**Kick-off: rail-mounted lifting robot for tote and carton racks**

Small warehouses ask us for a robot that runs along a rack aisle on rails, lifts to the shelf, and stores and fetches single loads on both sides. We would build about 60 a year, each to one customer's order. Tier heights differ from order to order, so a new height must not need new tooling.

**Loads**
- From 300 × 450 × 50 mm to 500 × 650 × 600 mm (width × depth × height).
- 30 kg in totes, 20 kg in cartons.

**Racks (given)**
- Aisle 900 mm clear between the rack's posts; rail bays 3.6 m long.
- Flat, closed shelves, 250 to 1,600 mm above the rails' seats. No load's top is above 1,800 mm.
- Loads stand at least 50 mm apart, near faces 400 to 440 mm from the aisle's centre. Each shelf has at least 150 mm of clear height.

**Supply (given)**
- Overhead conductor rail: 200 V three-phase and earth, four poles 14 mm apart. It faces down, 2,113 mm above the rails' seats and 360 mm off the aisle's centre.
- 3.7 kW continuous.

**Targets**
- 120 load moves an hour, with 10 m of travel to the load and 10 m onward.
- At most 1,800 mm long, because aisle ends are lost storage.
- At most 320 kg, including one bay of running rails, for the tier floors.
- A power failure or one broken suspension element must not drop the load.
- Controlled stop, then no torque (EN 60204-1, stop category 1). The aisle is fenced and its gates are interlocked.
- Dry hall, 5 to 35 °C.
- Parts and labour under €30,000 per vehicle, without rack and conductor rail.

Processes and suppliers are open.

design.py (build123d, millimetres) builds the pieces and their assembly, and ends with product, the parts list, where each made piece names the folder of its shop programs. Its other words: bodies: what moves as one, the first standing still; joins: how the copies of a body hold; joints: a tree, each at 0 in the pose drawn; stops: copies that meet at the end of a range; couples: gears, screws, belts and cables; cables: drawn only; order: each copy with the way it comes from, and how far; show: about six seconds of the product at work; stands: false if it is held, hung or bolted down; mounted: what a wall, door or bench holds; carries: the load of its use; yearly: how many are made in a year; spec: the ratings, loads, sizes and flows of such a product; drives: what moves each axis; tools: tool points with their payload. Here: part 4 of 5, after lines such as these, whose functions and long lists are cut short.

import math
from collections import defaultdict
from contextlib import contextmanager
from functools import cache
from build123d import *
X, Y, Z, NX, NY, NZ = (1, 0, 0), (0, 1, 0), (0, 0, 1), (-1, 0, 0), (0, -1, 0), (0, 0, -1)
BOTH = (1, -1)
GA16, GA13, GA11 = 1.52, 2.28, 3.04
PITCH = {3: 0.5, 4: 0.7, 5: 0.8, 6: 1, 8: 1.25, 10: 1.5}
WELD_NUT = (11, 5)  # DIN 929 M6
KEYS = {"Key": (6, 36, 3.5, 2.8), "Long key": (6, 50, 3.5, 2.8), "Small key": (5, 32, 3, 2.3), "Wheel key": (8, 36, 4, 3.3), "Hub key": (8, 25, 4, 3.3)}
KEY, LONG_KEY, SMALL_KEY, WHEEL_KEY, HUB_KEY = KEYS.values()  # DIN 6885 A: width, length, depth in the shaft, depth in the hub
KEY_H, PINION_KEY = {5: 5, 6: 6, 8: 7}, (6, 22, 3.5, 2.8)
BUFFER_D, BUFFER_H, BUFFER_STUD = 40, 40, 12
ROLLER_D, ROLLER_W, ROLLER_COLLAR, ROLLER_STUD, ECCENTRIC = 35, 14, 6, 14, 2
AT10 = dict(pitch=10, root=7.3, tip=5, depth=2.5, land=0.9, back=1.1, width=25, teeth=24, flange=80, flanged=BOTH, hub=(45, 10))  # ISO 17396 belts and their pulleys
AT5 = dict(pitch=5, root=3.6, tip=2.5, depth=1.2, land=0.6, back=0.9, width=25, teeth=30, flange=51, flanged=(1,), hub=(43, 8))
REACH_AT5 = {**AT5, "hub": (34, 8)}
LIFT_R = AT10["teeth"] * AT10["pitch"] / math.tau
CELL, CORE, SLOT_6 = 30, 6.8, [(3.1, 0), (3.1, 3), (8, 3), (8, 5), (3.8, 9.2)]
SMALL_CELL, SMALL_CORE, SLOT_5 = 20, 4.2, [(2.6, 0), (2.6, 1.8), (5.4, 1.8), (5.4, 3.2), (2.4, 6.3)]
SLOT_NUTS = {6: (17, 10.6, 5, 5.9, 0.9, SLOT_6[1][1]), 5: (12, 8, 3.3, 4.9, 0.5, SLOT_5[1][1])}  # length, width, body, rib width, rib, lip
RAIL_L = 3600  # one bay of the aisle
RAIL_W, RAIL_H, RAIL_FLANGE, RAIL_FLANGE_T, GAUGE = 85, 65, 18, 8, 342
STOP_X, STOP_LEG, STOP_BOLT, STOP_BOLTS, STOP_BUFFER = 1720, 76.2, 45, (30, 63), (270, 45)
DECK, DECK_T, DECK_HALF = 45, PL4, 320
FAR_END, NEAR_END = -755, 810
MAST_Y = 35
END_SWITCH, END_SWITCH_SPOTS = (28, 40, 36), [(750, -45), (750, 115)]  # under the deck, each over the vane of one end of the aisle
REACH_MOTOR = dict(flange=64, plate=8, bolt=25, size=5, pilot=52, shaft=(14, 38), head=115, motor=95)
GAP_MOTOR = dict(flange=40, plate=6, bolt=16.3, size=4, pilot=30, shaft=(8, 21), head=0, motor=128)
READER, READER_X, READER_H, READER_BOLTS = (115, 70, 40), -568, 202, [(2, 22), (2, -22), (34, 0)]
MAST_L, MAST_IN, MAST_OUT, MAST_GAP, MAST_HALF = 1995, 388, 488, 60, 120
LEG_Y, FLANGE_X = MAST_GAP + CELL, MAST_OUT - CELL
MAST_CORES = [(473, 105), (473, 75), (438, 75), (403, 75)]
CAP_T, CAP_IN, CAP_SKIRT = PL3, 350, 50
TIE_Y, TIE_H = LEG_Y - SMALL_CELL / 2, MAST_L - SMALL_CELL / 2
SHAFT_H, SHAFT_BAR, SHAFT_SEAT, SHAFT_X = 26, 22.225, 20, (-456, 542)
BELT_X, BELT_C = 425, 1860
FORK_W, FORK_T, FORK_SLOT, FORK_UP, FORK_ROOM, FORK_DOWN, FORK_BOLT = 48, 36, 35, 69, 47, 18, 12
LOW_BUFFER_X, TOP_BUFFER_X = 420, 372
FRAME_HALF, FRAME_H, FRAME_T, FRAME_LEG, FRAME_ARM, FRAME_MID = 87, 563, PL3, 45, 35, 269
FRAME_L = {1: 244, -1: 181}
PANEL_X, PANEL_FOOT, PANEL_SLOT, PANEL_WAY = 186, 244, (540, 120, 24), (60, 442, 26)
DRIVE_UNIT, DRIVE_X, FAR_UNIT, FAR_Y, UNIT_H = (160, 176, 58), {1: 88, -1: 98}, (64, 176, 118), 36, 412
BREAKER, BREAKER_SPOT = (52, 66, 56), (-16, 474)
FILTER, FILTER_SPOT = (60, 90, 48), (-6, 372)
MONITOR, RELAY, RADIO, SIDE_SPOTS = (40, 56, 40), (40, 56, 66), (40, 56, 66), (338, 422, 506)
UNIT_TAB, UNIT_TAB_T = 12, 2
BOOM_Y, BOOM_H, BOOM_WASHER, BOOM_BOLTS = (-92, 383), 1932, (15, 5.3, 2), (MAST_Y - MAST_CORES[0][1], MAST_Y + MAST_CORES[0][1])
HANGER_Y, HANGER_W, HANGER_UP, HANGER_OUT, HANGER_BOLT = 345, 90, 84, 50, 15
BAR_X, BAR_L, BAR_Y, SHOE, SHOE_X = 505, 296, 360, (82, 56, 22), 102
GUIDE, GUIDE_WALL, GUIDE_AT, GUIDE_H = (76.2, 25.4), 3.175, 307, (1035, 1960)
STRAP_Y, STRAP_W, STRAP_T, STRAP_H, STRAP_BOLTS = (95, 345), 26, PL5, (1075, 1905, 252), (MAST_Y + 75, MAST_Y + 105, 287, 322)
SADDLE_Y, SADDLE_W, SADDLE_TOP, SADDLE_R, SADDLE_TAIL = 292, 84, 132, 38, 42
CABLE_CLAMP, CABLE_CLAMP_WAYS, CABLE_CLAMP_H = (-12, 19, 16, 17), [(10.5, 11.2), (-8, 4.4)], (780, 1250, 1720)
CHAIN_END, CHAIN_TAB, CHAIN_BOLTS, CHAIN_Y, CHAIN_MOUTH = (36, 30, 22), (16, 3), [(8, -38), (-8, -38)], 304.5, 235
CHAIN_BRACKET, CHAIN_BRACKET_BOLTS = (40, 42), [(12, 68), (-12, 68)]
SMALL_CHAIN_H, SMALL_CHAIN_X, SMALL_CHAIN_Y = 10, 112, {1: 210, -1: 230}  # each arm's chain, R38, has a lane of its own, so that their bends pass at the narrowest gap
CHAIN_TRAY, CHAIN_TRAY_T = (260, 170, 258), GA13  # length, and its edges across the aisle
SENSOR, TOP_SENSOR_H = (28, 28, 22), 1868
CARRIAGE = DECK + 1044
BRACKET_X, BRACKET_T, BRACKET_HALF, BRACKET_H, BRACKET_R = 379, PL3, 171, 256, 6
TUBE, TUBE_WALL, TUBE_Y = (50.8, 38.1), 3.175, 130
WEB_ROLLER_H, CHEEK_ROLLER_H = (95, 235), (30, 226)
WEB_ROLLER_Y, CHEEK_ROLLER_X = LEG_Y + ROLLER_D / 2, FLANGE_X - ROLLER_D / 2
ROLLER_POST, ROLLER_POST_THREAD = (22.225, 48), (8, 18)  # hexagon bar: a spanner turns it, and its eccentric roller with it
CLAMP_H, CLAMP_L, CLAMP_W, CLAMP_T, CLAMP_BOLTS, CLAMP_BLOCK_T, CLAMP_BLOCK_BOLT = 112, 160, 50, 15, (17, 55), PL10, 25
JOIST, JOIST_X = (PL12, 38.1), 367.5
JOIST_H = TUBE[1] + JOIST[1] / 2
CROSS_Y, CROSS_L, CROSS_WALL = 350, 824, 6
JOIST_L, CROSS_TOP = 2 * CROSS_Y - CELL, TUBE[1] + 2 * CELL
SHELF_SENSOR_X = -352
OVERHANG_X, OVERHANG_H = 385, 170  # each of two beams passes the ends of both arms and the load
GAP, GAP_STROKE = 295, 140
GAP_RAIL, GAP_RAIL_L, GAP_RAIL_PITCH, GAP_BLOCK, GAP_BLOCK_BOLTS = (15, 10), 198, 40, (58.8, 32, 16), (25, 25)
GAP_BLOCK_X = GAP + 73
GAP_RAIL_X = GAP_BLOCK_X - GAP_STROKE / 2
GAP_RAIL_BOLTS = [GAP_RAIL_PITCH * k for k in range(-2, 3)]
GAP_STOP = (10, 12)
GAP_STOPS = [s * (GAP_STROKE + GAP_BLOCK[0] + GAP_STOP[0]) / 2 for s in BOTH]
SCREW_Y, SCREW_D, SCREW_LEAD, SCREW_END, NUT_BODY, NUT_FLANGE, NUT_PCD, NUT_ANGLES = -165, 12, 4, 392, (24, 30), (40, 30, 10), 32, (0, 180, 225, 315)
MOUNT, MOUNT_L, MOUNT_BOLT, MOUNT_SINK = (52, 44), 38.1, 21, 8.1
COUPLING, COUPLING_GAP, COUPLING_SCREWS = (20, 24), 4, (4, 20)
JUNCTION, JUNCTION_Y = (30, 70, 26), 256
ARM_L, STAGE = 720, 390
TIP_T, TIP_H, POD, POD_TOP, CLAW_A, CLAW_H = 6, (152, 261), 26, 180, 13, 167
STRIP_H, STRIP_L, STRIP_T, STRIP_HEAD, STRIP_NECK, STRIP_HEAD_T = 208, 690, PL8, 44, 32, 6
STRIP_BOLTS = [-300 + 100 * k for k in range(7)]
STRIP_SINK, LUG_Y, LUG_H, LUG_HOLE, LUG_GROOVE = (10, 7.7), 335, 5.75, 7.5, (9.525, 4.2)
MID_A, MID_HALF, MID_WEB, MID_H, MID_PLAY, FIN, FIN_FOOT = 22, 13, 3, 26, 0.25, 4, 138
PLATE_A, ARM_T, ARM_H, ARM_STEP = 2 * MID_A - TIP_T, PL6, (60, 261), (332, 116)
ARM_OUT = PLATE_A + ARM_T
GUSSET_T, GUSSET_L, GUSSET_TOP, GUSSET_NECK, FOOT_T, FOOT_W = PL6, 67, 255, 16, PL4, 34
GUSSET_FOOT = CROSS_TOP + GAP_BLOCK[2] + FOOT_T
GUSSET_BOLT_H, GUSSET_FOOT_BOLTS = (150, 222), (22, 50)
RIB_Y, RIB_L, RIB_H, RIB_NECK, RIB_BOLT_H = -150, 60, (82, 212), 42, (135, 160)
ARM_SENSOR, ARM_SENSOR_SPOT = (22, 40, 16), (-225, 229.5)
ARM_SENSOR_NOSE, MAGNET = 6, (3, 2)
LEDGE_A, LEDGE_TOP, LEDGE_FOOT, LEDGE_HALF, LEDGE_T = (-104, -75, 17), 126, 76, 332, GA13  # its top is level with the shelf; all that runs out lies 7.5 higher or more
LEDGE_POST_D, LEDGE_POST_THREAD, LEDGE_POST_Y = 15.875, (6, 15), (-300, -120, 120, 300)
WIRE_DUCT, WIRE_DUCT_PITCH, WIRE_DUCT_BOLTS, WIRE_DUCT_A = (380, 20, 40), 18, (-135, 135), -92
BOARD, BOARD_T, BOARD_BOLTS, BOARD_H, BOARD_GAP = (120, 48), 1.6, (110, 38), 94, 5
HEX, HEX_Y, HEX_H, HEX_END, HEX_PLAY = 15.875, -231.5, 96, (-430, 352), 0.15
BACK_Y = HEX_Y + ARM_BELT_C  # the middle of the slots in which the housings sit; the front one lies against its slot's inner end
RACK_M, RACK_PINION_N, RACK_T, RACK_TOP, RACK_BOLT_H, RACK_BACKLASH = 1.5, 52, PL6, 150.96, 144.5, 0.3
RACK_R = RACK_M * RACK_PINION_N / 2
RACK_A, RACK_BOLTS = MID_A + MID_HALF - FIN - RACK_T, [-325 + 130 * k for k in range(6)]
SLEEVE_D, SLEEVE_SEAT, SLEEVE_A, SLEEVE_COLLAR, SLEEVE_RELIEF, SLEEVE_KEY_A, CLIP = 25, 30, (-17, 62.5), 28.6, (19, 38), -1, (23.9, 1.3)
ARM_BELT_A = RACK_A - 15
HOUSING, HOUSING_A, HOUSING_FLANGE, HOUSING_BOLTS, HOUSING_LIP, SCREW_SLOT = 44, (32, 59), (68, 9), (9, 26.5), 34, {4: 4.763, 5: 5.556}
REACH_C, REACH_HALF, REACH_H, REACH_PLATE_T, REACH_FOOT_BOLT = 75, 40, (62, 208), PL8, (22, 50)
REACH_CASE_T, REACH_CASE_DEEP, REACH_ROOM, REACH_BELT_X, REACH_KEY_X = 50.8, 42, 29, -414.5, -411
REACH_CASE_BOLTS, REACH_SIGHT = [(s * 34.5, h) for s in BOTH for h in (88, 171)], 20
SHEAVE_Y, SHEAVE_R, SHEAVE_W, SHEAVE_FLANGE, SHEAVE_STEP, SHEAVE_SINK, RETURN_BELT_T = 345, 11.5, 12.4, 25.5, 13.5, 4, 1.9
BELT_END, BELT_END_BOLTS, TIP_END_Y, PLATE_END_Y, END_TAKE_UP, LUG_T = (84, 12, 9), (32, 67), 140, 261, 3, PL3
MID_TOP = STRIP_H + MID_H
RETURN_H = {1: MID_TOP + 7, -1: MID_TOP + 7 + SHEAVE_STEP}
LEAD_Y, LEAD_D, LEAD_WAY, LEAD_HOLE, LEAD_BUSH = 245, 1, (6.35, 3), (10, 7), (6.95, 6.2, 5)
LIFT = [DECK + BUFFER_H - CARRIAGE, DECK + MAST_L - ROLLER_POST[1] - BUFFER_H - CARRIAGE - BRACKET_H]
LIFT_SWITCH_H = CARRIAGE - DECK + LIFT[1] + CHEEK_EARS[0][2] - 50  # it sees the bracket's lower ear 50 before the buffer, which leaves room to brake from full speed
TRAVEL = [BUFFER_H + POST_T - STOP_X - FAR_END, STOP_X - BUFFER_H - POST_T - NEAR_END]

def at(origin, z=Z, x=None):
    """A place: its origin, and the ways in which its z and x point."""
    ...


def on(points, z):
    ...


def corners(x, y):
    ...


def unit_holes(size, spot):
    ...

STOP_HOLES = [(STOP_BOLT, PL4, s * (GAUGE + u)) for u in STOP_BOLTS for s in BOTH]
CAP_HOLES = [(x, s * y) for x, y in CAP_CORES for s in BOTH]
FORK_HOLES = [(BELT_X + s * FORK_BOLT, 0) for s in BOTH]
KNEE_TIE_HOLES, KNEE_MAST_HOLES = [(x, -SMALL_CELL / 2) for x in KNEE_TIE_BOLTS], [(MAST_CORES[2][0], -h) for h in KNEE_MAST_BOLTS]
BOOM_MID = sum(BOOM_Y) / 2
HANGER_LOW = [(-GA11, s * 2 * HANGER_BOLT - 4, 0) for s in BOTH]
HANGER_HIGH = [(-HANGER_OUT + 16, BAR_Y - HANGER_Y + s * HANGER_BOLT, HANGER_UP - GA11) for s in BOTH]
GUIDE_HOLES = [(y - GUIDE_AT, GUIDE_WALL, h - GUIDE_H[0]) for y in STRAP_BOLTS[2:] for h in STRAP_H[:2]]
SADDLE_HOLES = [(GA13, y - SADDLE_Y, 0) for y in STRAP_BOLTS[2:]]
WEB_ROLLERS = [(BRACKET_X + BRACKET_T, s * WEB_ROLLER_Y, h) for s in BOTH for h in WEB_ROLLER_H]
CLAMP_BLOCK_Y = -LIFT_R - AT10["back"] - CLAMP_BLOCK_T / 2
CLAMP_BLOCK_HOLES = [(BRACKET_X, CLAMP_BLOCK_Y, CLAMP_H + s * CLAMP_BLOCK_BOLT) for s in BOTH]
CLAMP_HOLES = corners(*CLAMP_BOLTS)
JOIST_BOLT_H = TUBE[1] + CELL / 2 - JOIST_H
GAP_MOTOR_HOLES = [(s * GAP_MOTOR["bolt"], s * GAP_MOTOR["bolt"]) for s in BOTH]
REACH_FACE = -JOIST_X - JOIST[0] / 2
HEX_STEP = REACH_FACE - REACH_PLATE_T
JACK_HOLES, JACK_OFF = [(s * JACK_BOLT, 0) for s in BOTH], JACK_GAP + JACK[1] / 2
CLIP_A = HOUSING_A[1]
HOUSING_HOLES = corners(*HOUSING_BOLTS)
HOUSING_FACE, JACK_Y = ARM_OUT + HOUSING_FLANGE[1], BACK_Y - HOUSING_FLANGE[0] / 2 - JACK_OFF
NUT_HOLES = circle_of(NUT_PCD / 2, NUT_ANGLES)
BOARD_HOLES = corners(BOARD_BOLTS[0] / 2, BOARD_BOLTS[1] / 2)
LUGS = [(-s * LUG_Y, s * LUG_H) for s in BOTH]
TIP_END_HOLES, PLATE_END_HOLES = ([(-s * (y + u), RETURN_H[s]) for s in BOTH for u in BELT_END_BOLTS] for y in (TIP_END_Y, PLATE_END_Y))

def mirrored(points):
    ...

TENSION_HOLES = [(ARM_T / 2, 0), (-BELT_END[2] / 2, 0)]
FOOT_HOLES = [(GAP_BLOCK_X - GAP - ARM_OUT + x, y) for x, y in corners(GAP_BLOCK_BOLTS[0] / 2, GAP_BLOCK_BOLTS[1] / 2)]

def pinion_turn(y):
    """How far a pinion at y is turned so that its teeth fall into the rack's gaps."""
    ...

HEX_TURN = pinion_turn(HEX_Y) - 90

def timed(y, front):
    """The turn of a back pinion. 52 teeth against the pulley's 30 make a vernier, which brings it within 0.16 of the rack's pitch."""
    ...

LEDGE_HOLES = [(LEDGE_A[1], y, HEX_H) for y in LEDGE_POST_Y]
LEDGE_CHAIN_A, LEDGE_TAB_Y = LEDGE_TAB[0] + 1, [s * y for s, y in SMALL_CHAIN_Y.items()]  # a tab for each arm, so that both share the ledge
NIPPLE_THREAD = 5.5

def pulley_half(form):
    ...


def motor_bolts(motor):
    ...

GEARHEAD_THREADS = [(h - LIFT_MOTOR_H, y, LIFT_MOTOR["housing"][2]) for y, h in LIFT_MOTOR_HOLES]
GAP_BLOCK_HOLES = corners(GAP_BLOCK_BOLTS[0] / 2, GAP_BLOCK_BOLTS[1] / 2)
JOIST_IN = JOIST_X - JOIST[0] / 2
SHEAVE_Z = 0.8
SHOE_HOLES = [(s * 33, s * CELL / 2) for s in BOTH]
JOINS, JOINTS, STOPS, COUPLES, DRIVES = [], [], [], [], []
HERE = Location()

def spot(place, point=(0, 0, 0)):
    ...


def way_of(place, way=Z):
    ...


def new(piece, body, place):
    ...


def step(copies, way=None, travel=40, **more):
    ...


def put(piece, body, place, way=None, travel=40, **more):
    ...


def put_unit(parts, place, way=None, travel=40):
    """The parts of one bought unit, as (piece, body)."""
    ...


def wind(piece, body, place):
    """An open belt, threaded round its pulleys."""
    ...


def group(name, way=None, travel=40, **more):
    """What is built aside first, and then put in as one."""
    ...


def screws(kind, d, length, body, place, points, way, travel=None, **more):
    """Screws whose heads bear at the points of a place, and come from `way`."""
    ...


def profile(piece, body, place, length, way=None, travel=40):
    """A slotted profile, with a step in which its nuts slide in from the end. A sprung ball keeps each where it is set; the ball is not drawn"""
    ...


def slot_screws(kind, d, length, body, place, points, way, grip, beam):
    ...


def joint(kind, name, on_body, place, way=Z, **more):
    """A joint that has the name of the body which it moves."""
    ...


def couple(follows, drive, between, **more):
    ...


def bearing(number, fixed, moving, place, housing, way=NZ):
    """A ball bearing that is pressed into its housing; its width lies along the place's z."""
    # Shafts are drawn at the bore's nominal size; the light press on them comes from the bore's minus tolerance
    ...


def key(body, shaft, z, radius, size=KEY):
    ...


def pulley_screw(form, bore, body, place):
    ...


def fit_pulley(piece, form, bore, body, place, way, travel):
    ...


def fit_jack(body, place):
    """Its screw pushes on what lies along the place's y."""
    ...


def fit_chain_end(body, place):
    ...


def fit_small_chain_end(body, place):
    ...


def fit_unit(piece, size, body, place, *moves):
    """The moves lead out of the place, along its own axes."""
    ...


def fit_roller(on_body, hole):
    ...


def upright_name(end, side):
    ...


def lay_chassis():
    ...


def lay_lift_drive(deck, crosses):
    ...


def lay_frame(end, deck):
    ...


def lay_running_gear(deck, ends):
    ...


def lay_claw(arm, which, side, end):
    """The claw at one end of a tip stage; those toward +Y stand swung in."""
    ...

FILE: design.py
def lay_arm(side):
    which = "near" if side > 0 else "far"
    body, mid, tip = f"{which} arm", f"{which} middle", f"{which} tip"
    arm = at((side * GAP, 0, CARRIAGE), Z, (side, 0, 0))
    inward, outward, along = way_of(arm, NX), way_of(arm, X), way_of(arm, Y)
    plate, section = arm * at((PLATE_A, 0, 0), X), arm * at((0, 0, 0), NY)
    strips = {body: arm * at((PLATE_A, 0, STRIP_H), NX, NY), tip: arm * at((TIP_T, 0, STRIP_H), X)}
    found = {}

    def fit_strip(to):
        name = put("Slide strip", to, strips[to], way_of(strips[to]))
        screws("Button", 5, 10, to, strips[to], [(x, 0, STRIP_T - STRIP_SINK[1]) for x in STRIP_BOLTS], Z)
        return name

    with group(body, Z, 260):
        put("Arm plate", body, plate)
        for s in BOTH:
            foot = arm * Pos(ARM_OUT, s * CROSS_Y, GUSSET_FOOT - FOOT_T)
            with group(f"{which} gusset {s + 1}", outward):
                put("Gusset", body, foot * at((0, GUSSET_T / 2, FOOT_T), NY))
                put("Gusset foot", body, foot, NZ)
                screws("Sunk", 5, 16, body, foot, [(x, 0, 0) for x in GUSSET_FOOT_BOLTS], NZ)
        put("Arm rib", body, arm * at((ARM_OUT, side * RIB_Y + GUSSET_T / 2, 0), NY), outward)
        screws("Sunk", 5, 16, body, plate, on(mirrored([(CROSS_Y, h) for h in GUSSET_BOLT_H]) + [(side * RIB_Y, h) for h in RIB_BOLT_H], 0), NZ)
        found["strip", mid] = fit_strip(body)
        with group(mid, along, ARM_L + 20):
            stage = section * Pos(MID_A, STRIP_H, 0)
            magnet = arm * at((MID_A + MID_HALF - MAGNET[1] - 0.1, side * ARM_SENSOR_SPOT[0], ARM_SENSOR_SPOT[1]), X)
            JOINS.append([put("Middle stage", mid, stage), put("Magnet", mid, magnet, outward, 10), "glue"])
            found["rack"] = put("Rack", mid, arm * at((RACK_A, 0, HEX_H + RACK_R), X), inward)
            screws("Sunk", 4, 12, mid, stage, [(MID_HALF, RACK_BOLT_H - STRIP_H, z) for z in RACK_BOLTS], X)
            for s in BOTH:
                place, name = arm * Pos(MID_A, s * SHEAVE_Y, MID_TOP), f"{which} {'back' if s * side > 0 else 'front'} sheave"
                if s < 0:
                    put("Sheave spacer", mid, place, Z)
                    place *= Pos(0, 0, SHEAVE_STEP)
                put_unit([("Sheave sleeve", mid), ("Sheave", name)], place, Z)
                screws("Button", 4, 16 if s > 0 else 30, mid, place, [(0, 0, SHEAVE_Z + SHEAVE_W - SHEAVE_SINK)], Z)
                joint("hinge", name, mid, place * Pos(0, 0, 4))
        with group(tip, along, ARM_L + 30):
            wall = put("Tip stage", tip, section)
            bushes = step([new("Lead bush", tip, arm * at((LEAD_HOLE[0], s * LEAD_Y, POD_TOP), NZ)) for s in BOTH], Z, 8)
            JOINS.extend([bush, wall, "glue"] for bush in bushes)
            found["strip", tip] = fit_strip(tip)
            for end in BOTH:
                lay_claw(arm, which, side, end)
        for to, moved in ((body, mid), (tip, tip)):
            found["lugs", moved] = screws("Cap", 4, 6, mid, strips[to], on(LUGS, MID_A - MID_WEB - TIP_T), NZ)
        for s in BOTH:
            put("Belt end", body, arm * at((PLATE_A, -s * PLATE_END_Y, RETURN_H[s]), NX, (0, -s, 0)), way_of(arm, (0, -s, 0)), 110)
        step([new("Belt end", tip, arm * at((TIP_T, -s * TIP_END_Y, RETURN_H[s]), X, (0, -s, 0))) for s in BOTH], Z)
        screws("Sunk", 4, 12, tip, arm, [(0, y, h) for y, h in TIP_END_HOLES], NX)
        for s in BOTH:
            lug = arm * at((PLATE_A, -s * ARM_L / 2, RETURN_H[s]), (0, -s, 0), X)
            put("Tension lug", body, lug, way_of(lug), 10)
            for hole, length in zip(TENSION_HOLES, (12, 30)):
                screws("Button", 4, length, body, lug, on([hole], LUG_T), Z)
        screws("Button", 4, 16, body, plate, on(PLATE_END_HOLES, ARM_T), Z)
        board = arm * at((PLATE_A - BOARD_GAP, 0, BOARD_H), NX, NY)
        step([new("Board spacer", body, board * at((*p, 0), NZ)) for p in BOARD_HOLES], inward, 10)
        put("Arm board", body, board, inward)
        screws("Button", 3, 12, body, board, on(BOARD_HOLES, BOARD_T), Z)
        wheels = {}
        for y in (HEX_Y, BACK_Y):
            name, axis = f"{which} {'front' if y < 0 else 'back'} pinion", arm * at((0, side * y, HEX_H), X)
            with group(name + " housing", outward):
                housing = put("Pinion housing", body, axis)
                rings = [bearing(6805, body, name, axis * Pos(0, 0, HOUSING_A[0]), housing)]
            screws("Button", 4, 16, body, plate, [(math.copysign(BACK_Y, side * y) + u, HEX_H + v, HOUSING_FACE - PLATE_A) for u, v in HOUSING_HOLES], Z)
            pinion = axis * Rot(0, 0, timed(side * y, pinion_turn(side * HEX_Y)))
            found[name] = put("Rack pinion", name, pinion, inward, 90)  # a tube through the housing's open end backs the first bearing's inner ring
            rings.append(bearing(6805, body, name, axis * at((0, 0, HOUSING_A[1]), NZ), housing))  # pressed by both rings, with the pinion's free end on the anvil
            JOINS.extend([ring, found[name], "press"] for ring in rings)
            put("Circlip", name, axis * Pos(0, 0, CLIP_A), outward, 12)
            key(name, pinion * Rot(0, 0, 90), SLEEVE_KEY_A, SLEEVE_SEAT / 2, HUB_KEY)
            wheels[name] = pinion * at((0, 0, ARM_BELT_A), NZ, Y)
            joint("hinge", name, body, at(spot(axis, (0, 0, PLATE_A)), X))
        with group(f"{which} belt and pulleys", inward, 50):  # they slide on together while the back housing is slack; the pinions' faces keep the belt on
            loop = put("Arm belt", body, at((side * (GAP + ARM_BELT_A), HEX_Y, CARRIAGE + HEX_H), X))
            pulleys = step([new("Arm pulley", name, place) for name, place in wheels.items()], inward)
        for name, place in wheels.items():
            pulley_screw(AT5, SLEEVE_SEAT, name, place)
        couple(f"{which} back pinion", f"{which} front pinion", pulleys[::-1], belt=loop)
        fit_jack(body, plate * at((side * JACK_Y, HEX_H, ARM_T), Z, (0, -side, 0)))
        step([new("Ledge post", body, plate * at((y, HEX_H, 0), NZ)) for y in LEDGE_POST_Y], inward, 130)
        screws("Button", 6, 20, body, plate, [(y, HEX_H, ARM_T) for y in LEDGE_POST_Y], Z)
        with group(f"{which} ledge", inward, 80):
            put("Ledge", body, arm)
            put("Ledge grommet", body, arm * at((LEDGE_A[1], 0, BOARD_H), X), inward)
            fit_small_chain_end(body, arm * at((LEDGE_CHAIN_A, side * SMALL_CHAIN_Y[side], LEDGE_FOOT + LEDGE_T), Z, Y))
        screws("Button", 6, 12, body, arm, LEDGE_HOLES, NX)
        duct = arm * at((WIRE_DUCT_A, 0, LEDGE_FOOT + LEDGE_T), Z, Y)
        put("Wiring duct", body, duct, Z, 50)
        screws("Button", 4, 8, body, duct, [(x, 0, 2) for x in WIRE_DUCT_BOLTS], Z)
        step([new("Nut M4", body, duct * at((x, 0, -LEDGE_T), NZ)) for x in WIRE_DUCT_BOLTS], NZ, 6)
        fit_unit("Arm sensor", ARM_SENSOR, body, plate * at((side * ARM_SENSOR_SPOT[0], ARM_SENSOR_SPOT[1], ARM_T), Z, Y))
    for s in BOTH:
        screws("Cap", 3, 10, body, arm * Pos(ARM_OUT, s * CROSS_Y, GUSSET_FOOT), on(FOOT_HOLES, 0), Z)
    screws("Cap", 4, 20, body, plate, [(side * SCREW_Y + u, JOIST_H + v, -NUT_FLANGE[2]) for u, v in NUT_HOLES], NZ)
    for name, moved, on_body in ((("reach" if side > 0 else "far reach"), mid, body), (tip, tip, mid)):
        joint("slide", name, on_body, Pos(side * (GAP + MID_A), 0, CARRIAGE + STRIP_H), Y, moves=moved, range=[-STAGE, STAGE])
        lugs = found["lugs", moved][::-side]
        STOPS.extend({"joint": name, "at": s * STAGE, "between": [lug, found["strip", moved]]} for s, lug in zip(BOTH, lugs))
    COUPLES.append({"follows": tip, "drive": "reach" if side > 0 else "far reach", "ratio": 1, "cable": True})
    return found


def lay_carriage_frame():
    base = Pos(0, MAST_Y, CARRIAGE)
    tubes = step([new("Carriage tube", "carriage", base * at((0, s * TUBE_Y, TUBE[1] / 2), X)) for s in BOTH])
    for s, piece in zip(BOTH, ("Near bracket", "Far bracket")):
        nuts = step([new("Weld nut", "carriage", base * at((s * JOIST_X, j * TUBE_Y, TUBE[1] - TUBE_WALL), NZ)) for j in BOTH], (s, 0, 0), 25)
        JOINS.extend([nut, tube, "weld"] for nut, tube in zip(nuts, tubes))
        name = put(piece, "carriage", base, (s, 0, 0))
        JOINS.extend([tube, name, "weld"] for tube in tubes)
    JOINS.append([put("Chain tray", "carriage", Pos(0, 0, CARRIAGE - CHAIN_TRAY_T), NZ), tubes[0], "weld"])  # MAG, in stitches
    for s, y in SMALL_CHAIN_Y.items():
        fit_small_chain_end("carriage", at((s * SMALL_CHAIN_X, y, CARRIAGE), Z, (0, s, 0)))
    fit_unit("Load sensor", SENSOR, "carriage", base * at((0, TUBE[0] / 2 - TUBE_Y, TUBE[1] / 2), Y, Z))
    joists = {s: at((s * (JOIST_X + JOIST[0] / 2), 0, CARRIAGE + JOIST_H), (-s, 0, 0), (0, -s, 0)) for s in BOTH}
    screw = at((0, SCREW_Y, CARRIAGE + JOIST_H), X)
    with group("gap drive", Z, 240):
        parts = step([new("Gap screw", "gap screw", screw), *[new("Ball nut", f"{w} arm", screw * at((0, 0, s * (GAP + PLATE_A)), (0, 0, -s), (-s, 0, 0))) for s, w in zip(BOTH, ("near", "far"))]])
        for s, piece in zip(BOTH, ("Near joist", "Far joist")):
            with group(piece.lower(), (s, 0, 0), 50):
                housing = put(piece, "carriage", joists[s])
                JOINS.append([bearing(608, "carriage", "gap screw", joists[s] * at((-s * SCREW_Y, 0, JOIST[0]), NZ), housing), parts[0], "press"])
        mount = screw * at((0, 0, REACH_FACE), NZ)
        grubs = [[(0, -COUPLING[0] / 2, COUPLING_GAP + z)] for z in COUPLING_SCREWS]
        put("Coupling", "gap screw", mount * Pos(0, 0, COUPLING_GAP), NX)
        screws("Set", 3, 6, "gap screw", mount, grubs[0], NY)
        put("Gap motor mount", "carriage", mount, NX, 50)
        screws("Cap", 4, 40, "carriage", mount, [(s * MOUNT_BOLT, 0, MOUNT_L - MOUNT_SINK) for s in BOTH], Z)
        motor = put_unit([("Gap motor", "carriage"), ("Gap rotor", "gap screw")], screw * Pos(0, 0, REACH_FACE - MOUNT_L), NX)
        screws("Cap", 4, 12, "carriage", mount, on(GAP_MOTOR_HOLES, MOUNT_L + GAP_MOTOR["plate"]), Z)
        screws("Set", 3, 6, "gap screw", mount, grubs[1], NY, travel=20)
        fit_unit("Junction box", JUNCTION, "carriage", joists[-1] * at((JUNCTION_Y, 0, 0), NZ, Y))
        bracket = at((-JOIST_IN, CHAIN_Y, CARRIAGE), X)
        put("Chain bracket", "carriage", bracket, X, 10)
        screws("Button", 5, 12, "carriage", bracket, on(CHAIN_BRACKET_BOLTS, GA11), Z)
        fit_chain_end("carriage", bracket * at((0, CHAIN_MOUTH, 0), NZ, NX))
    screws("Cap", 6, 50, "carriage", base, [(x, y, TUBE[1] + JOIST[1]) for x, y in corners(JOIST_X, TUBE_Y)], Z)
    joint("hinge", "gap screw", "carriage", screw)
    couple("gap screw", "gap", parts[:2], ratio=360 / SCREW_LEAD, unit=True)
    couple("far gap", "gap screw", [parts[2], parts[0]], ratio=SCREW_LEAD / 360, unit=True)
    # 50 W, 0.16 N m, on a lead of 4 at 90 %, shared by the two arms. The ball screw doesn't lock itself; a spring brake of 0.32 N m holds 500 N.
    DRIVES.append({"joint": "gap", "by": motor, "rated": 226, "peak": 680, "speed": 200, "brake": True})
    for j in BOTH:
        beam_at = at((0, j * CROSS_Y, CARRIAGE + CROSS_TOP - CELL), (j, 0, 0), Z)
        name = profile("Cross beam", "carriage", beam_at, CROSS_L, (0, j, 0))
        screws("Button", 8, 50, "carriage", HERE, [(s * JOIST_X, j * (CROSS_Y + CELL / 2), CARRIAGE + JOIST_H + JOIST_BOLT_H) for s in BOTH], (0, j, 0))
        for s, which in zip(BOTH, ("near", "far")):
            rail = at((s * GAP_RAIL_X, j * CROSS_Y, CARRIAGE + CROSS_TOP), Z, (s, 0, 0))
            block = step([new("Gap rail", "carriage", rail), new("Gap block", f"{which} arm", rail * Pos(GAP_STROKE / 2, 0, 0))], Z)[1]
            heads = [(x, 0, GAP_RAIL[1] - 4.5) for x in GAP_RAIL_BOLTS]
            screws("Cap", 3, 10, "carriage", rail, heads[:-2], Z)
            screws("Cap", 3, 10, "carriage", rail, heads[-2:], Z, aside={block: way_of(rail, (-0.7 * GAP_STROKE, 0, 0))})
            stops = step([new("Gap stop", "carriage", rail * Pos(x, 0, 0)) for x in GAP_STOPS], Z)
            screws("Button", 4, 20, "carriage", rail, [(x, 0, GAP_STOP[1]) for x in GAP_STOPS], Z)
            if j > 0:
                gap = joint("slide", "gap" if s > 0 else "far gap", "carriage", Pos(s * GAP_BLOCK_X, 0, CARRIAGE + CROSS_TOP), (-s, 0, 0), moves=f"{which} arm", range=[0, GAP_STROKE])
                STOPS.extend({"joint": gap, "at": end, "between": [block, stop]} for end, stop in zip((0, GAP_STROKE), stops))
        sensor = at((SHELF_SENSOR_X, j * (CROSS_Y + CELL / 2), CARRIAGE + CROSS_TOP - CELL / 2), (0, j, 0), (-j, 0, 0))
        put_unit([("Shelf sensor", "carriage"), ("Sensor plug", "carriage")], sensor, (0, j, 0))
        overhang = Pos(j * OVERHANG_X - SHELF_SENSOR_X, 0, 0) * sensor
        put("Overhang sensor", "carriage", overhang, (0, j, 0))
        for place in (sensor, overhang):
            slot_screws("Cap", 5, 16, "carriage", place, [(0, 0, 9)], Z, 9, name)
    return base


def lay_carriage():
    base, clamps = lay_carriage_frame(), {}
    for s in BOTH:
        for x, y, h in WEB_ROLLERS:
            place = base * at((s * x, y, h), (s, 0, 0), Z)
            fit_roller("carriage", place)
            put("Nut M8", "carriage", place * at((0, 0, -BRACKET_T), NZ), (-s, 0, 0), 14)
        for j, h in [(j, h) for j in BOTH for h in CHEEK_ROLLER_H]:
            place = base * at((s * CHEEK_ROLLER_X, j * (BRACKET_HALF - BRACKET_T), h), (0, -j, 0), Z)
            put("Roller post", "carriage", place, (s, 0, 0), 80)
            screws("Button", 8, 20, "carriage", place, [(0, 0, -BRACKET_T)], NZ)
            fit_roller("carriage", place * Pos(0, 0, ROLLER_POST[1]))
        with group(f"belt clamp {s + 1}", (s, 0, 0), 80):
            put("Clamp block", "carriage", base * at((s * BELT_X, CLAMP_BLOCK_Y + s * CLAMP_BLOCK_T / 2, CLAMP_H), (0, -s, 0), (s, 0, 0)))
            clamp = base * at((s * BELT_X, AT10["land"] - LIFT_R, CLAMP_H), Y)
            clamps[s] = put("Belt clamp", "carriage", clamp, Y)
            screws("Cap", 8, 30, "carriage", clamp, on(CLAMP_HOLES, CLAMP_T), Z)
        screws("Button", 8, 20, "carriage", base, [(s * x, y, h) for x, y, h in CLAMP_BLOCK_HOLES], (-s, 0, 0))
    near, far = lay_arm(1), lay_arm(-1)
    plate = at((HEX_STEP, HEX_Y, CARRIAGE), X)
    along = lambda x, h=HEX_H, turn=HEX_TURN: at((x, HEX_Y, CARRIAGE + h), X, Z) * Rot(0, 0, turn)
    case, bore = plate * Pos(0, 0, -REACH_CASE_T), REACH_MOTOR["shaft"][0]
    with group("reach drive", NX, HEX_END[1] - REACH_FACE + 40):
        housing = put("Reach plate", "carriage", plate)
        ring = bearing(6002, "carriage", "hexagon shaft", plate * at((0, HEX_H, REACH_PLATE_T), NZ), housing)
        shaft = put("Hexagon shaft", "hexagon shaft", along(0), X, 70)
        JOINS.append([ring, shaft, "press"])
        key("hexagon shaft", along(0), REACH_KEY_X, bore / 2, SMALL_KEY)
        # Each pulley has one flange, on opposite sides, so that the belt slides onto the one and the other slides into the belt
        driven = fit_pulley("Reach pulley", REACH_AT5, bore, "hexagon shaft", along(REACH_BELT_X), NX, 45)
        loop = put("Reach belt", "carriage", along(REACH_BELT_X, turn=0), NX)
        put("Reach case", "carriage", case, NX, 50)
        with group("reach motor", NX, 50):
            face = case * Pos(0, HEX_H + REACH_C, 0)
            motor = step([new("Reach gearhead", "carriage", face), new("Reach motor", "carriage", face), new("Reach output", "reach motor", face * Rot(0, 0, 90 + HEX_TURN))])
            driver = fit_pulley("Reach pulley", REACH_AT5, bore, "reach motor", along(REACH_BELT_X, HEX_H + REACH_C) * Rot(180, 0, 0), X, 45)
        screws("Cap", 5, 16, "carriage", face, on(motor_bolts(REACH_MOTOR), -REACH_MOTOR["plate"]), NZ)
        screws("Cap", 5, 20, "carriage", plate, on(REACH_CASE_BOLTS, REACH_PLATE_T), Z)
        fit_jack("carriage", plate * at((0, REACH_H[0] - JACK_OFF, 0), NZ, NX))
    screws("Button", 6, 25, "carriage", plate, [(s * REACH_FOOT_BOLT[0], REACH_FOOT_BOLT[1], 0) for s in BOTH], NZ)
    couple("reach motor", "hexagon shaft", [driver, driven], belt=loop)
    joint("hinge", "hexagon shaft", "carriage", along(0))
    joint("hinge", "reach motor", "carriage", along(REACH_BELT_X, HEX_H + REACH_C))
    couple("near front pinion", "reach", [near["near front pinion"], near["rack"]], ratio=-math.degrees(1 / RACK_R))
    couple("hexagon shaft", "near front pinion", [shaft, near["near front pinion"]], ratio=1)
    couple("far front pinion", "hexagon shaft", [far["far front pinion"], shaft], ratio=1)
    couple("far reach", "far front pinion", [far["rack"], far["far front pinion"]], ratio=-math.radians(RACK_R))
    # 200 W, 0.64 N m, through 25:1 at 90 % onto pinions of 39 mm radius, with the current limited to 550 N. If one arm takes it all, that is
    # 900 N in belts whose teeth bear 1,060, 80 MPa in the steel rack's teeth, and 275 N in a return belt that bears 380.
    # The tips go twice as far and as fast, with half the force.
    DRIVES.append({"joint": "reach", "by": motor[1:], "rated": 369, "peak": 550, "speed": 490})
    return clamps


def lay_mast_tops(here, pulleys, clamps):
    top = Pos(0, MAST_Y, DECK + MAST_L)
    for j in BOTH:
        tie = profile("Top tie", "chassis", at((0, MAST_Y + j * TIE_Y, DECK + TIE_H), X), 2 * MAST_IN, Z)
        for i in BOTH:
            knee = top * at((0, j * LEG_Y + (i + j) * GA11 / 2, 0), (0, -i, 0), (i, 0, 0))
            face, way = (0, NZ) if i == j else (GA11, Z)
            put("Tie knee", "chassis", knee, Z, 80)
            slot_screws("Button", 4, 8, "chassis", knee, on(KNEE_TIE_HOLES, face), way, GA11, tie)
            slot_screws("Button", 6, 10, "chassis", knee, on(KNEE_MAST_HOLES, face), way, GA11, upright_name(i, j))
    for i in BOTH:
        cap, body = top * at((0, 0, 0), Z, (i, 0, 0)), "near idler" if i > 0 else "far idler"
        axis = here(i * BELT_X, SHAFT_H + BELT_C)
        with group(body + " and cap", Z, 170):
            put("Mast cap", "chassis", cap)
            step([new("Nut M8", "chassis", cap * at((*p, 0), NZ)) for p in FORK_HOLES], NZ, 10)  # they lock the tension screws
            with group(body, NZ):
                put("Idler fork", "chassis", axis * at((0, -FORK_T / 2, 0), Y, Z))
                idler = put_unit([("Idler sleeve", "chassis"), ("Idler", body)], axis * Rot(0, 0, math.degrees(BELT_C % AT10["pitch"] / LIFT_R)), NZ, 70)[1]
                screws("Cap", 10, 60, "chassis", axis, [(0, 0, i * FORK_W / 2)], (0, 0, i))
                put("Nut M10", "chassis", axis * at((0, 0, -i * FORK_W / 2), (0, 0, -i)), (-i, 0, 0), 16)
            screws("Button", 8, 55, "chassis", cap, on(FORK_HOLES, CAP_T), Z)
            put("Roller post", "chassis", cap * at((TOP_BUFFER_X, 0, 0), NZ), NZ, 20)
            screws("Button", 8, 20, "chassis", cap, [(TOP_BUFFER_X, 0, CAP_T)], Z)
            buffer = put("Buffer", "chassis", cap * at((TOP_BUFFER_X, 0, -ROLLER_POST[1]), NZ), NZ, 16)
        screws("Button", 8, 25, "chassis", cap, on(CAP_HOLES, CAP_T), Z)
        belt = wind("Lift belt", "chassis", here(i * BELT_X))
        joint("hinge", body, "chassis", axis)
        couple(body, "lift shaft", [idler, pulleys[i * BELT_X]], belt=belt)
        couple("lift shaft", "lift", [clamps[i], pulleys[i * BELT_X]], belt=belt, ratio=-math.degrees(1 / LIFT_R))
        if i > 0:
            STOPS.extend([{"joint": "lift", "at": LIFT[0], "between": ["Near bracket-1", "Buffer-1"]}, {"joint": "lift", "at": LIFT[1], "between": ["Near bracket-1", buffer]}])


CHAIN_FOOT = DECK + STRAP_H[0] - CHAIN_BOLTS[0][1]


def lay_collector_and_guide():
    face = MAST_OUT + SMALL_CELL
    boom = profile("Collector boom", "chassis", at((MAST_OUT + SMALL_CELL / 2, BOOM_MID, DECK + BOOM_H), NY), BOOM_Y[1] - BOOM_Y[0], X)
    for y, j in zip(BOOM_BOLTS, (-1, 1)):
        washer = at((face, y, DECK + BOOM_H), X)
        put("Boom washer", "chassis", washer, X, 10)
        slot_screws("Button", 5, 30, "chassis", washer, [(0, 0, BOOM_WASHER[2])], Z, SMALL_CELL + BOOM_WASHER[2], upright_name(1, j))
    hanger = Pos(MAST_OUT, HANGER_Y, DECK + BOOM_H)
    put("Collector hanger", "chassis", hanger, NX)
    slot_screws("Button", 4, 8, "chassis", hanger, HANGER_LOW, NX, GA11, boom)
    bar = profile("Collector bar", "chassis", at((BAR_X, BAR_Y, DECK + BOOM_H + HANGER_UP + CELL / 2), X), BAR_L, Z)
    slot_screws("Button", 6, 10, "chassis", hanger, HANGER_HIGH, NZ, GA11, bar)
    for s in BOTH:
        shoe = Pos(BAR_X + s * SHOE_X, BAR_Y, DECK + BOOM_H + HANGER_UP + CELL)
        put("Collector shoe", "chassis", shoe, Z)
        slot_screws("Cap", 6, 16, "chassis", shoe, on(SHOE_HOLES, 8), Z, 8, bar)
    sensor = at((MAST_OUT, MAST_Y + MAST_CORES[0][1], DECK + TOP_SENSOR_H), X)
    put("Top sensor", "chassis", sensor, X)
    slot_screws("Button", 4, 10, "chassis", sensor, on(unit_holes(SENSOR, (0, 0)), UNIT_TAB_T), Z, UNIT_TAB_T, upright_name(1, 1))
    for h in STRAP_H:
        strap = at((-MAST_OUT - STRAP_T, 0, DECK + h), X)
        put("Guide strap", "chassis", strap, NX, 10)
        slot_screws("Button", 6, 16, "chassis", strap, [(y, 0, 0) for y in STRAP_BOLTS[:2]], NZ, STRAP_T, upright_name(-1, 1))
    guide = at((-MAST_OUT - STRAP_T, GUIDE_AT, DECK + GUIDE_H[0]), Z, Y)
    put("Cable guide", "chassis", guide, NX)
    screws("Button", 6, 10, "chassis", guide, GUIDE_HOLES, Y)
    fit_chain_end("chassis", at((-MAST_OUT, CHAIN_Y, CHAIN_FOOT), X))
    behind = lambda i, h: at((i * MAST_CORES[0][0], MAST_Y + MAST_HALF, DECK + h), Y, (i, 0, 0))
    for i, h in [(1, h) for h in CABLE_CLAMP_H] + [(-1, h) for h in CABLE_CLAMP_H[:2]]:
        put("Cable clamp", "chassis", behind(i, h), Y)
        slot_screws("Button", 5, 25, "chassis", behind(i, h), [(0, 0, CABLE_CLAMP[3])], Z, CABLE_CLAMP[3], upright_name(i, 1))
    put("End switch", "chassis", switch := behind(-1, LIFT_SWITCH_H), Y)
    slot_screws("Button", 4, 10, "chassis", switch, on(unit_holes(END_SWITCH, (0, 0)), UNIT_TAB_T), Z, UNIT_TAB_T, upright_name(-1, 1))
    saddle = Pos(-MAST_OUT, SADDLE_Y, DECK + STRAP_H[2])
    put("Cable saddle", "chassis", saddle, X, 100)
    screws("Button", 6, 10, "chassis", saddle, SADDLE_HOLES, X)


def lay_out():
    step([new("Rail", "rails", at((0, s * GAUGE, 0), (s, 0, 0), (0, s, 0))) for s in BOTH])
    with group("vehicle", X, RAIL_L / 2 - FAR_END + 60):
        deck, ends, crosses = lay_chassis()
        here, pulleys = lay_lift_drive(deck, crosses)
        for end in BOTH:
            lay_frame(end, deck)
        lay_running_gear(deck, ends)
        with group("carriage", Z, 1000):
            clamps = lay_carriage()
        lay_mast_tops(here, pulleys, clamps)
        lay_collector_and_guide()
    for s, reach in zip(BOTH, TRAVEL[::-1]):
        stop = at((s * STOP_X, 0, RAIL_H), (0, -s, 0), (s, 0, 0))
        put("End stop", "rails", stop, Z)
        screws("Cap", 6, 16, "rails", stop, STOP_HOLES, Y)
        buffers = step([new("Buffer", "rails", stop * at((0, STOP_BUFFER[1], j * STOP_BUFFER[0]), NX)) for j in BOTH], (-s, 0, 0), 16)
        STOPS.append({"joint": "travel", "at": reach, "between": ["Corner post-2" if s > 0 else "Corner post-3", buffers[0]]})
    joint("slide", "travel", "rails", Pos(0, 0, RAIL_H), X, moves="chassis", range=TRAVEL)
    joint("slide", "lift", "chassis", Pos(0, MAST_Y, CARRIAGE + BRACKET_H / 2), moves="carriage", range=LIFT)


def filled(steps):
    """The steps, without those of profiles that take no nuts."""
    return [{**s, "steps": filled(s["steps"])} if "steps" in s else s for s in steps if s.get("put", True)]


def rooted(entries, known, parent, child):
    """Each entry after the one that it hangs on."""
    done, known, waiting = [], set(known), list(entries)
    while waiting:
        done += (ready := [e for e in waiting if e[parent] in known])
        known |= {e[child] for e in ready}
        waiting = [e for e in waiting if e not in ready]
    return done


lay_out()


# ---------------------------------------------------------------- The product

ALU, EXTRUDED, STEEL, STAINLESS = "aluminium 6061-T6", "aluminium 6063-T6", "mild steel S235", "stainless steel 304"
SATIN, GREY, MID_GREY, BLACK = "#a9aaad paint", "#b9b9bb paint", "#8b8c90 paint", "#232326 paint"
MADE = {
    (EXTRUDED, "aluminium"): ["Rail", "Side beam", "Inner beam", "End beam", "Mast beam", "Upright", "Top tie", "Collector boom", "Collector bar", "Cable guide", "Cross beam", "Middle stage", "Tip stage"],
    (ALU, "aluminium"): ["Wheel plate", "Link plate", "Mirrored wheel plate", "Drive plate", "Corner post", "Wheel guard", "Wheel", "Gear case", "Tie knee", "Bearing block", "Lift motor plate", "Idler fork", "Guide strap",
                         "Roller post", "Clamp block", "Near joist", "Far joist", "Gap motor mount", "Reach plate", "Reach case", "Pinion housing", "Arm plate", "Gusset", "Gusset foot", "Arm rib", "Ledge post"],
    (STEEL, GREY): ["End stop", "Deck", "Deck duct", "Reader post", "Mast cap", "Collector hanger"],
    (STEEL, MID_GREY): ["Cable saddle"],
    (STEEL, "zinc steel"): ["Hook", "Wheel spacer", "Jack block", "Tension lug"],
    (STEEL, BLACK): ["Near frame side", "Far frame side", "Near frame top", "Far frame top", "Frame end", "Frame back", "Frame foot", "Switch panel", "Near bracket", "Far bracket", "Carriage tube", "Drive wall", "Chain bracket", "Chain tray"],
    ("steel C45", "zinc steel"): ["Drive axle", "Idle axle", "Lift shaft", "Hexagon shaft", "Rack"],
    ("alloy steel 42CrMo4", "blackened steel"): ["Axle gear", "Motor pinion", "Rack pinion"],
    (STAINLESS, "stainless steel"): ["Claw", "Claw pin", "Ledge"],
    ("phosphor bronze", "bronze"): ["Claw bush"],
    ("acetal (POM)", "#303032 plastic"): ["Slide strip"],
    ("FR4", "green"): ["Arm board"],
}


def bought(name, finish, grams, material="steel", **more):
    return {"bought": name, "finish": finish, "grams": grams, "material": material, **more}


def thread(d, start, end, male=False):
    return {"male": male, "d": d, "pitch": PITCH[d], "from": list(start), "to": list(end)}


def set_screw_thread(form, bore):
    z = pulley_half(form) + form["hub"][1] / 2
    return [thread(5, (0, bore / 2, z), (0, form["hub"][0] / 2, z))]


TRAVEL_UNIT = "servo gearmotor 200 V 1.5 kW, 4.8 N m, planetary 3:1, spring brake 24 V 6 N m, absolute encoder"
LIFT_UNIT = "servo gearmotor 200 V 1.5 kW, 4.8 N m, planetary and offset stage 12:1, hollow shaft 20, spring brake 24 V 6 N m, absolute encoder"
REACH_UNIT = "servo gearmotor 48 V 200 W, 0.64 N m, planetary 25:1, absolute encoder, built-in CANopen drive"
GAP_UNIT = "servo motor 48 V 50 W, 0.16 N m, flange 40, spring brake 24 V 0.32 N m, absolute encoder, built-in CANopen drive"
CLAW_UNIT = "planetary gear motor 22 mm, 24 V, 55 rpm, 0.5 N m, with two limit switches"
ROLLER_UNIT = "track roller 35 x 14, polyurethane tread on sealed ball bearings, stud M8, eccentric 2"
IDLER_UNIT = "toothed idler AT10, 24 teeth, 25 mm belt, with two sealed ball bearings, bore 10"
RAIL_UNIT = "linear ball guide: profile rail and carriage miniature 15, long, 198 long, 6.37 kN"
SCREW_UNIT = "ball screw 12 x 4, right- and left-hand, with two nuts, ends machined"
SHEAVE_UNIT = "flanged idler 21 mm for a belt 10 wide, with two ball bearings, bore 4"
READER_UNIT = "bar code positioning reader 24 V 4 W, SSI"
SHELF_UNIT = "laser sensor 24 V 1 W for shelf marks and occupied slots, with M12 plug"
BOUGHT = {
    "Travel gearhead": bought(TRAVEL_UNIT, GREY, 2300), "Travel motor": bought(TRAVEL_UNIT, "#c4200f paint", 5200), "Travel output": bought(TRAVEL_UNIT, "steel", 170),
    "Lift gearhead": bought(LIFT_UNIT, GREY, 6000, threads=[thread(8, (x, y, z), (x, y, z - 18)) for x, y, z in GEARHEAD_THREADS]),
    "Lift motor": bought(LIFT_UNIT, MID_GREY, 4800), "Lift output": bought(LIFT_UNIT, "steel", 950),
    "Reach gearhead": bought(REACH_UNIT, SATIN, 1400), "Reach motor": bought(REACH_UNIT, "#e0400f paint", 1100), "Reach output": bought(REACH_UNIT, "steel", 80),
    "Gap motor": bought(GAP_UNIT, MID_GREY, 620), "Gap rotor": bought(GAP_UNIT, "steel", 16),
    "Claw motor": bought(CLAW_UNIT, "steel", 95), "Claw motor shaft": bought(CLAW_UNIT, "steel", 1.7),

    "Roller stud": bought(ROLLER_UNIT, "steel", 42, threads=[thread(8, (-ECCENTRIC, 0, 0), (-ECCENTRIC, 0, -ROLLER_STUD), True)]), "Roller": bought(ROLLER_UNIT, "#a9aaad plastic", 40),
    "Idler sleeve": bought(IDLER_UNIT, "steel", 80), "Idler": bought(IDLER_UNIT, "aluminium", 340, "aluminium"),
    "Gap rail": bought(RAIL_UNIT, "ground steel", 210, "bearing steel"),
    "Gap block": bought(RAIL_UNIT, "ground steel", 92, "bearing steel", threads=[thread(3, (*p, GAP_BLOCK[2]), (*p, GAP_BLOCK[2] - 4)) for p in GAP_BLOCK_HOLES]),
    "Gap screw": bought(SCREW_UNIT, "bright steel", 620, "bearing steel"), "Ball nut": bought(SCREW_UNIT, "grey steel", 137, "bearing steel"),
    "Sheave sleeve": bought(SHEAVE_UNIT, "steel", 6), "Sheave": bought(SHEAVE_UNIT, "#303032 plastic", 6, "acetal"),
    "Position reader": bought(READER_UNIT, BLACK, 520, "aluminium", threads=[thread(5, (*p, 0), (*p, 10)) for p in READER_BOLTS]), "Reader window": bought(READER_UNIT, "#9a9a98 plastic", 4, "glass"),
    "Shelf sensor": bought(SHELF_UNIT, "#d8d860 plastic", 45, "ABS"), "Sensor plug": bought(SHELF_UNIT, "#4a2a66 plastic", 12, "PA6"),
    "Lift pulley": bought("timing pulley AT10, 24 teeth, 25 mm belt, bore 20, keyway", "aluminium", 345, "aluminium 6061", threads=set_screw_thread(AT10, SHAFT_SEAT)),
    "Arm pulley": bought("timing pulley AT5, 30 teeth, 25 mm belt, one flange, bore 30, keyway", "aluminium", 95, "aluminium 6061", threads=set_screw_thread(AT5, SLEEVE_SEAT)),
    "Reach pulley": bought("timing pulley AT5, 30 teeth, 25 mm belt, one flange, bore 14, keyway", "aluminium", 135, "aluminium 6061", threads=set_screw_thread(REACH_AT5, REACH_MOTOR["shaft"][0])),
    "Lift belt": bought("timing belt AT10, 25 wide, polyurethane with steel cords, open, 3960 long", "#5e3a3c rubber", 590, "rubber", flexible=True),
    "Arm belt": bought("timing belt AT5, 25 wide, polyurethane with steel cords, endless, 1080 long", "black rubber", 90, "rubber", flexible=True),
    "Reach belt": bought("timing belt AT5, 25 wide, polyurethane with steel cords, endless, 300 long", "black rubber", 25, "rubber", flexible=True),
    "Belt clamp": bought("toothed clamp plate for belt AT10, 25 wide, 160 x 50 x 15", "aluminium", 280, "aluminium"),
    "Tyre": bought("tyre 165 x 30, polyurethane 93 Shore A on a steel band, bore 145, for bonding", "#c9c9c9 plastic", 390, "polyurethane on steel"),
    "Buffer": bought("rubber buffer 40 x 40, grey, one stud M8", "#9c9c9e rubber", 85, "steel and rubber", threads=[thread(8, (0, 0, 0), (0, 0, -BUFFER_STUD), True)]),
    **{name: bought(f"parallel key DIN 6885 A {w} x {KEY_H[w]} x {length}", "steel", round(0.0075 * w * KEY_H[w] * length)) for name, (w, length, _, _) in KEYS.items()},
    "Dowel": {"bought": "ISO2338 4x12"}, "Case dowel": {"bought": "ISO2338 6x16"},
    "Serrated washer M5": bought("serrated lock washer DIN 6798 A M5", "zinc steel", 0.3), "Serrated washer M8": bought("serrated lock washer DIN 6798 A M8", "zinc steel", 0.8),
    "Shaft seal": bought("rotary shaft seal 28 x 40 x 7, type A, nbr", "black rubber", 9.9, "rubber"),
    "Grease nipple": bought("grease nipple M6, DIN 71412 A, straight", "zinc steel", 3.1, threads=[thread(6, (0, 0, -NIPPLE_THREAD), (0, 0, 0), True)]),
    "Weld nut": bought("hexagon weld nut DIN 929 M6", "steel", 3, "mild steel", threads=[thread(6, (0, 0, 0), (0, 0, WELD_NUT[1]))]),
    "Magnet": {"bought": "MAGNET 3x2"},
    "Earth terminal": bought("crimp ring terminal M5, 1.5-2.5 mm2, for the earth wire", "steel", 1, "copper"),
    "Lead bush": bought("thin-walled bush 7 x 6.2 x 5, nylon", "black plastic", 0.05, "PA6"),
    "Circlip": bought("external circlip DIN 471 25 x 1.2", "black steel", 2, "spring steel", flexible=True),
    "Spring pin": bought("spring pin ISO 8752 3 x 24", "black steel", 1, "spring steel"),
    "Axle washer": bought("shaft end washer 32 x 8.4 x 4", "zinc steel", 23),
    "Boom washer": bought("thick washer DIN 7349 M5, 15 x 2", "zinc steel", 2.4),
    "Gap stop": bought("spacer sleeve 10 x 4.2 x 12", "zinc steel", 6), "Sheave spacer": bought("spacer sleeve 12 x 4.2 x 13.5", "zinc steel", 10),
    "Board spacer": bought("spacer sleeve 6 x 3.2 x 5, nylon", "white plastic", 0.2, "PA6"),
    "Belt end": bought("insulated end block for conducting belt AT3 x 10, two poles 24 V 2 A, with leads and brass inserts M4", "#303032 plastic", 18, "PA6-GF30",
                       threads=[thread(4, (x, 0, 0), (x, 0, BELT_END[2] - 1)) for x in BELT_END_BOLTS] + [thread(4, (BELT_END[0], 0, BELT_END[2] / 2), (BELT_END[0] - 14, 0, BELT_END[2] / 2))]),
    "Chain end": bought("end piece with strain relief for energy chain 22 x 36, R50", "#88888c plastic", 22, "PA6-GF30"),
    "Small chain end": bought("end piece with strain relief for energy chain 10 x 15, R38", "#88888c plastic", 2.5, "PA6-GF30"),
    "Coupling": bought("bellows coupling 20 x 24, bores 8, for set screws", "aluminium", 16, "aluminium", threads=[thread(3, (0, -4, z), (0, -COUPLING[0] / 2, z)) for z in COUPLING_SCREWS]),
    "Cable clamp": bought("cable clamp block for two cables, screw M5", "#9c9c9e plastic", 6, "PP"),
    "Frame grommet": bought("grommet for a hole of 40 in 4.8 mm sheet", "black rubber", 4, "rubber EPDM"),
    "Panel grommet": bought("grommet for a hole of 26 in 4.8 mm sheet", "black rubber", 2.4, "rubber EPDM"),
    "Mains grommet": bought("edge grommet for a slot of 120 x 24 in 4.8 mm sheet", "black rubber", 8, "rubber EPDM"),
    "Hatch grommet": bought("edge grommet for a cut-out of 70 x 70 in 4.8 mm sheet", "black rubber", 8, "rubber EPDM"),
    "Deck grommet": bought("grommet for a hole of 26 in 6.4 mm plate", "black rubber", 3, "rubber EPDM"),
    "Edge trim": bought("edge trim for 1.5 mm sheet, self-adhesive, 130 long", "#9c9c9e rubber", 5, "rubber EPDM"),
    "Ledge grommet": bought("grommet for a hole of 14 in 2.3 mm sheet", "black rubber", 0.8, "rubber EPDM"),
    "Wiring duct": bought("slotted wiring duct 20 x 40, 380 long", "#88888c plastic", 70, "PVC"),
    "Servo drive": bought("servo drive 200 V three-phase 1.5 kW, 10 A, 30 A peak, safe torque off, brake output", MID_GREY, 1900, "aluminium"),
    "Power supply": bought("power supply 200 V in, 48 V 10 A and 24 V 8 A out", MID_GREY, 1500, "aluminium"),
    "Controller": bought("motion controller 24 V 12 W, EtherCAT and CANopen", SATIN, 800, "ABS V0"),
    "Breaker": bought("circuit breaker three-pole 20 A", "#9c9c9e plastic", 330, "PA6 V0"),
    "Contactor": bought("safety contactor three-pole 25 A, coil 24 V", "#9c9c9e plastic", 260, "PA6 V0"),
    "Line filter": bought("line filter three-phase 250 V 20 A", "#3a3a3c paint", 550),
    "Stop button": bought("emergency stop station, two contacts 24 V", "#5c1a18 plastic", 90, "PC"),
    "Braking resistor": bought("braking resistor 25 ohm 500 W on a steel plate, with thermostat", MID_GREY, 950, "aluminium"),
    "Speed monitor": bought("safe speed and position monitor 24 V 4 W, two channels", "#85878b plastic", 160, "PA6 V0"),
    "End switch": bought("inductive safety switch 24 V 1 W, two outputs, senses steel at 15 mm", "#85878b plastic", 90, "PBT"),
    "Belt switch": bought("safety position switch 24 V with sprung roller lever, two contacts, for slack belts", "#85878b plastic", 90, "PBT"),
    "Safety relay": bought("safety relay two-channel 24 V 3 W", "#85878b plastic", 200, "PA6 V0"),
    "Radio": bought("wireless LAN client 24 V 5 W", "#85878b plastic", 230, "ABS"),
    "IO block": bought("remote input block 24 V with safe inputs, four M12 sockets", "#85878b plastic", 150, "PA6"),
    "Junction box": bought("distribution box, 48 V 10 A, 24 V 4 A and CAN, with fuses, bus terminator and a CANopen node for five sensor inputs", "#85878b plastic", 90, "PA6"),
    "Data link": bought("optical data link 24 V 5 W", SATIN, 280, "aluminium"),
    "Limit sensor": bought("photoelectric sensor 24 V 1 W, sees the carriage near its lowest place", "#b8b848 plastic", 30, "ABS"),
    "Load sensor": bought("photoelectric sensor 24 V 1 W, sees the load on the ledges", "#85878b plastic", 30, "ABS"),
    "Overhang sensor": bought("laser sensor 24 V 1 W, range set to 750 mm, sees a tip or load that stands out", "#85878b plastic", 50, "ABS"),
    "Top sensor": bought("photoelectric sensor 24 V 1 W, sees the aisle's end", "#85878b plastic", 35, "ABS"),
    "Arm sensor": bought("magnetic sensor 24 V 0.5 W, arm centred", "#b8b860 plastic", 25, "PBT"),
    "Collector shoe": bought("current collector, four poles with sprung carbons at 14 mm, 250 V 30 A", "#18181a plastic", 160, "PA6-GF30 V0"),
}
STANDARDS = {"Cap": "ISO4762", "Button": "ISO7380", "Sunk": "ISO10642", "Set": "ISO4026"}


def entry(piece):
    words = piece.split()
    if piece in BOUGHT:
        return BOUGHT[piece]
    if words[0] in STANDARDS and words[1] == "screw":
        return {"bought": f"{STANDARDS[words[0]]} {words[2]}", "finish": "zinc steel"}
    if words[0] == "Nut":
        return {"bought": f"ISO4032 {words[1]}", "finish": "zinc steel"}
    if words[0] == "Bearing" and words[1].isdigit():
        return {"bought": f"BEARING {words[1]}"}
    if words[0] == "Slot":
        _, _, h, _, rib, _ = SLOT_NUTS[slot := int(words[1])]
        return bought(f"T-slot nut for profile, slot {slot}, {words[3]}, with sprung ball, steel", "zinc steel", 6 if slot == 6 else 2, "mild steel", threads=[thread(int(words[3][1:]), (0, 0, rib), (0, 0, -h))])
    material, finish = next(kind for kind, pieces in MADE.items() if piece in pieces)
    return {"folder": piece.lower().replace(" ", "_"), "material": material, "finish": finish}


# ---------------------------------------------------------------- Cables

# Rail       Source                                    Loads and their cables
# 200 V 20 A conductor rail of four poles; each pole   4 x 2.5 mm2 (L1, L2, L3, earth) from shoe to shoe, and on to the breaker, line filter and contactor; 4 x 2.5 to the
#            has a carbon in both collector shoes      lift's drive, and with the DC link on to the travel's; 3 x 2.5 from the filter, through the deck's duct, to the power supply
# Earth      the fourth pole, by two carbons           2.5 mm2 to an earth screw in the deck and in the foot of each black frame; uprights and duct by serrated washers;
#                                                      the motors by their cables. The carriage has only 48 and 24 V
# Motor      travel drive, 10 A, 30 A peak             travel motor and its brake: 4 x 1.5 + 2 x 0.5; its encoder: 3 pairs
# Motor      lift drive, 10 A, 30 A peak               lift motor and its brake: 4 x 1.5 + 2 x 0.5; its encoder: 3 pairs
# DC link    both drives, 380 V when braking           braking resistor, 2 x 1.5, and its thermostat, 2 x 0.5: it takes 5.8 kW for the 4.8 of a stop while lowering, and 300 W on average
# 48 V 10 A  power supply                              the lift's energy chain, 4 x 1.5 and a CAN lead, to the junction box; from there the reach motor (200 W) and the gap motor (50 W)
#                                                      with its brake, which have their drives and encoders built in: 4 x 1 + CAN each
# 24 V 8 A   power supply                              controller, safety relay, speed monitor, brakes (by the drives' outputs), radio, data link, position reader, input block;
#                                                      by the junction box, the load, shelf and overhang sensors, and through a small energy chain each arm board: 2 x 0.5 + CAN
# 24 V 1 A   arm board, one H-bridge for each claw     two fixed wires of 0.14 mm2 to a return belt's end, its two groups of cords, two fixed wires on to the claw motor;
#                                                      the arm's centre sensor: 3 x 0.14
# Signals    controller                                EtherCAT to drives and speed monitor, Ethernet to radio and data link, SSI to the position reader, CAN to the carriage; the
#                                                      lift's sensor and upper end switch go to the input block, the carriage's five sensors to the junction box's CAN node.
#                                                      Lift and travel wait for both centre and both overhang sensors
# Stop       stop button, two channels; speed monitor, the drives brake on their ramps; then the safety relay opens the contactor and both drives' safe torque off, which sets
#            by encoders and two end switches          the brakes, and inhibits the power supply's 48 V. Over a vane at the aisle's end the monitor trips above the braking curve
#            and both belt switches                    4 x 0.34 each: the near one to the monitor, the far one to the input block's safe inputs
# The conductor rail, the bar code tape and the vanes belong to the rack. The cables' ties and most plugs are left out
CABLES = []


def cable(d, *route, radius=None, finish="#a4a5a8 rubber"):
    """A cable along straight legs with round bends. A name in the route is the body that carries the points after it."""
    stops, through = [], []
    for item in route:
        if isinstance(item, str):
            body = item
        else:
            stops.append((body, Vector(*item)))
    ways = [(b[1] - a[1]).normalized() for a, b in zip(stops, stops[1:])]
    marks = [(*stops[0], ways[0])]
    for (body, corner), before, after in zip(stops[1:], ways, ways[1:]):
        back = (radius or 3.2 * d) * math.tan(math.radians(before.get_angle(after)) / 2)
        marks += [(body, corner - before * back, before), (body, corner + after * back, after)]
    for body, point, way in [*marks, (*stops[-1], ways[-1])]:
        if not through or math.dist(through[-1][1], tuple(point)) > 0.5:
            through.append([body, [round(v, 2) for v in point], [round(v, 3) for v in way]])
    CABLES.append({"d": d, "finish": finish, "through": through})


UNIT_TOP, UNIT_FOOT = (DECK + UNIT_H + s * FAR_UNIT[1] / 2 for s in BOTH)
SWITCH_X, SWITCH_TOP = MAST_OUT + PANEL_X + 30, DECK + BREAKER_SPOT[1] + BREAKER[1] / 2
SIDE_UNIT_X, OVER = MAST_OUT + FRAME_L[1] - (FRAME_LEG + RELAY[0]) / 2, DECK + PANEL_SLOT[0]
MONITOR_Z, RELAY_Z, RADIO_Z = (DECK + h for h in SIDE_SPOTS)
FILTER_FOOT, BEHIND = DECK + FILTER_SPOT[1] - FILTER[1] / 2, MAST_Y + MAST_HALF + CABLE_CLAMP[3] / 2
CLAMPED = [MAST_CORES[0][0] + x for x, _ in CABLE_CLAMP_WAYS]
LIFT_DRIVE, TRAVEL_DRIVE = BOTH
CHAIN_GREY = "#88888c plastic"
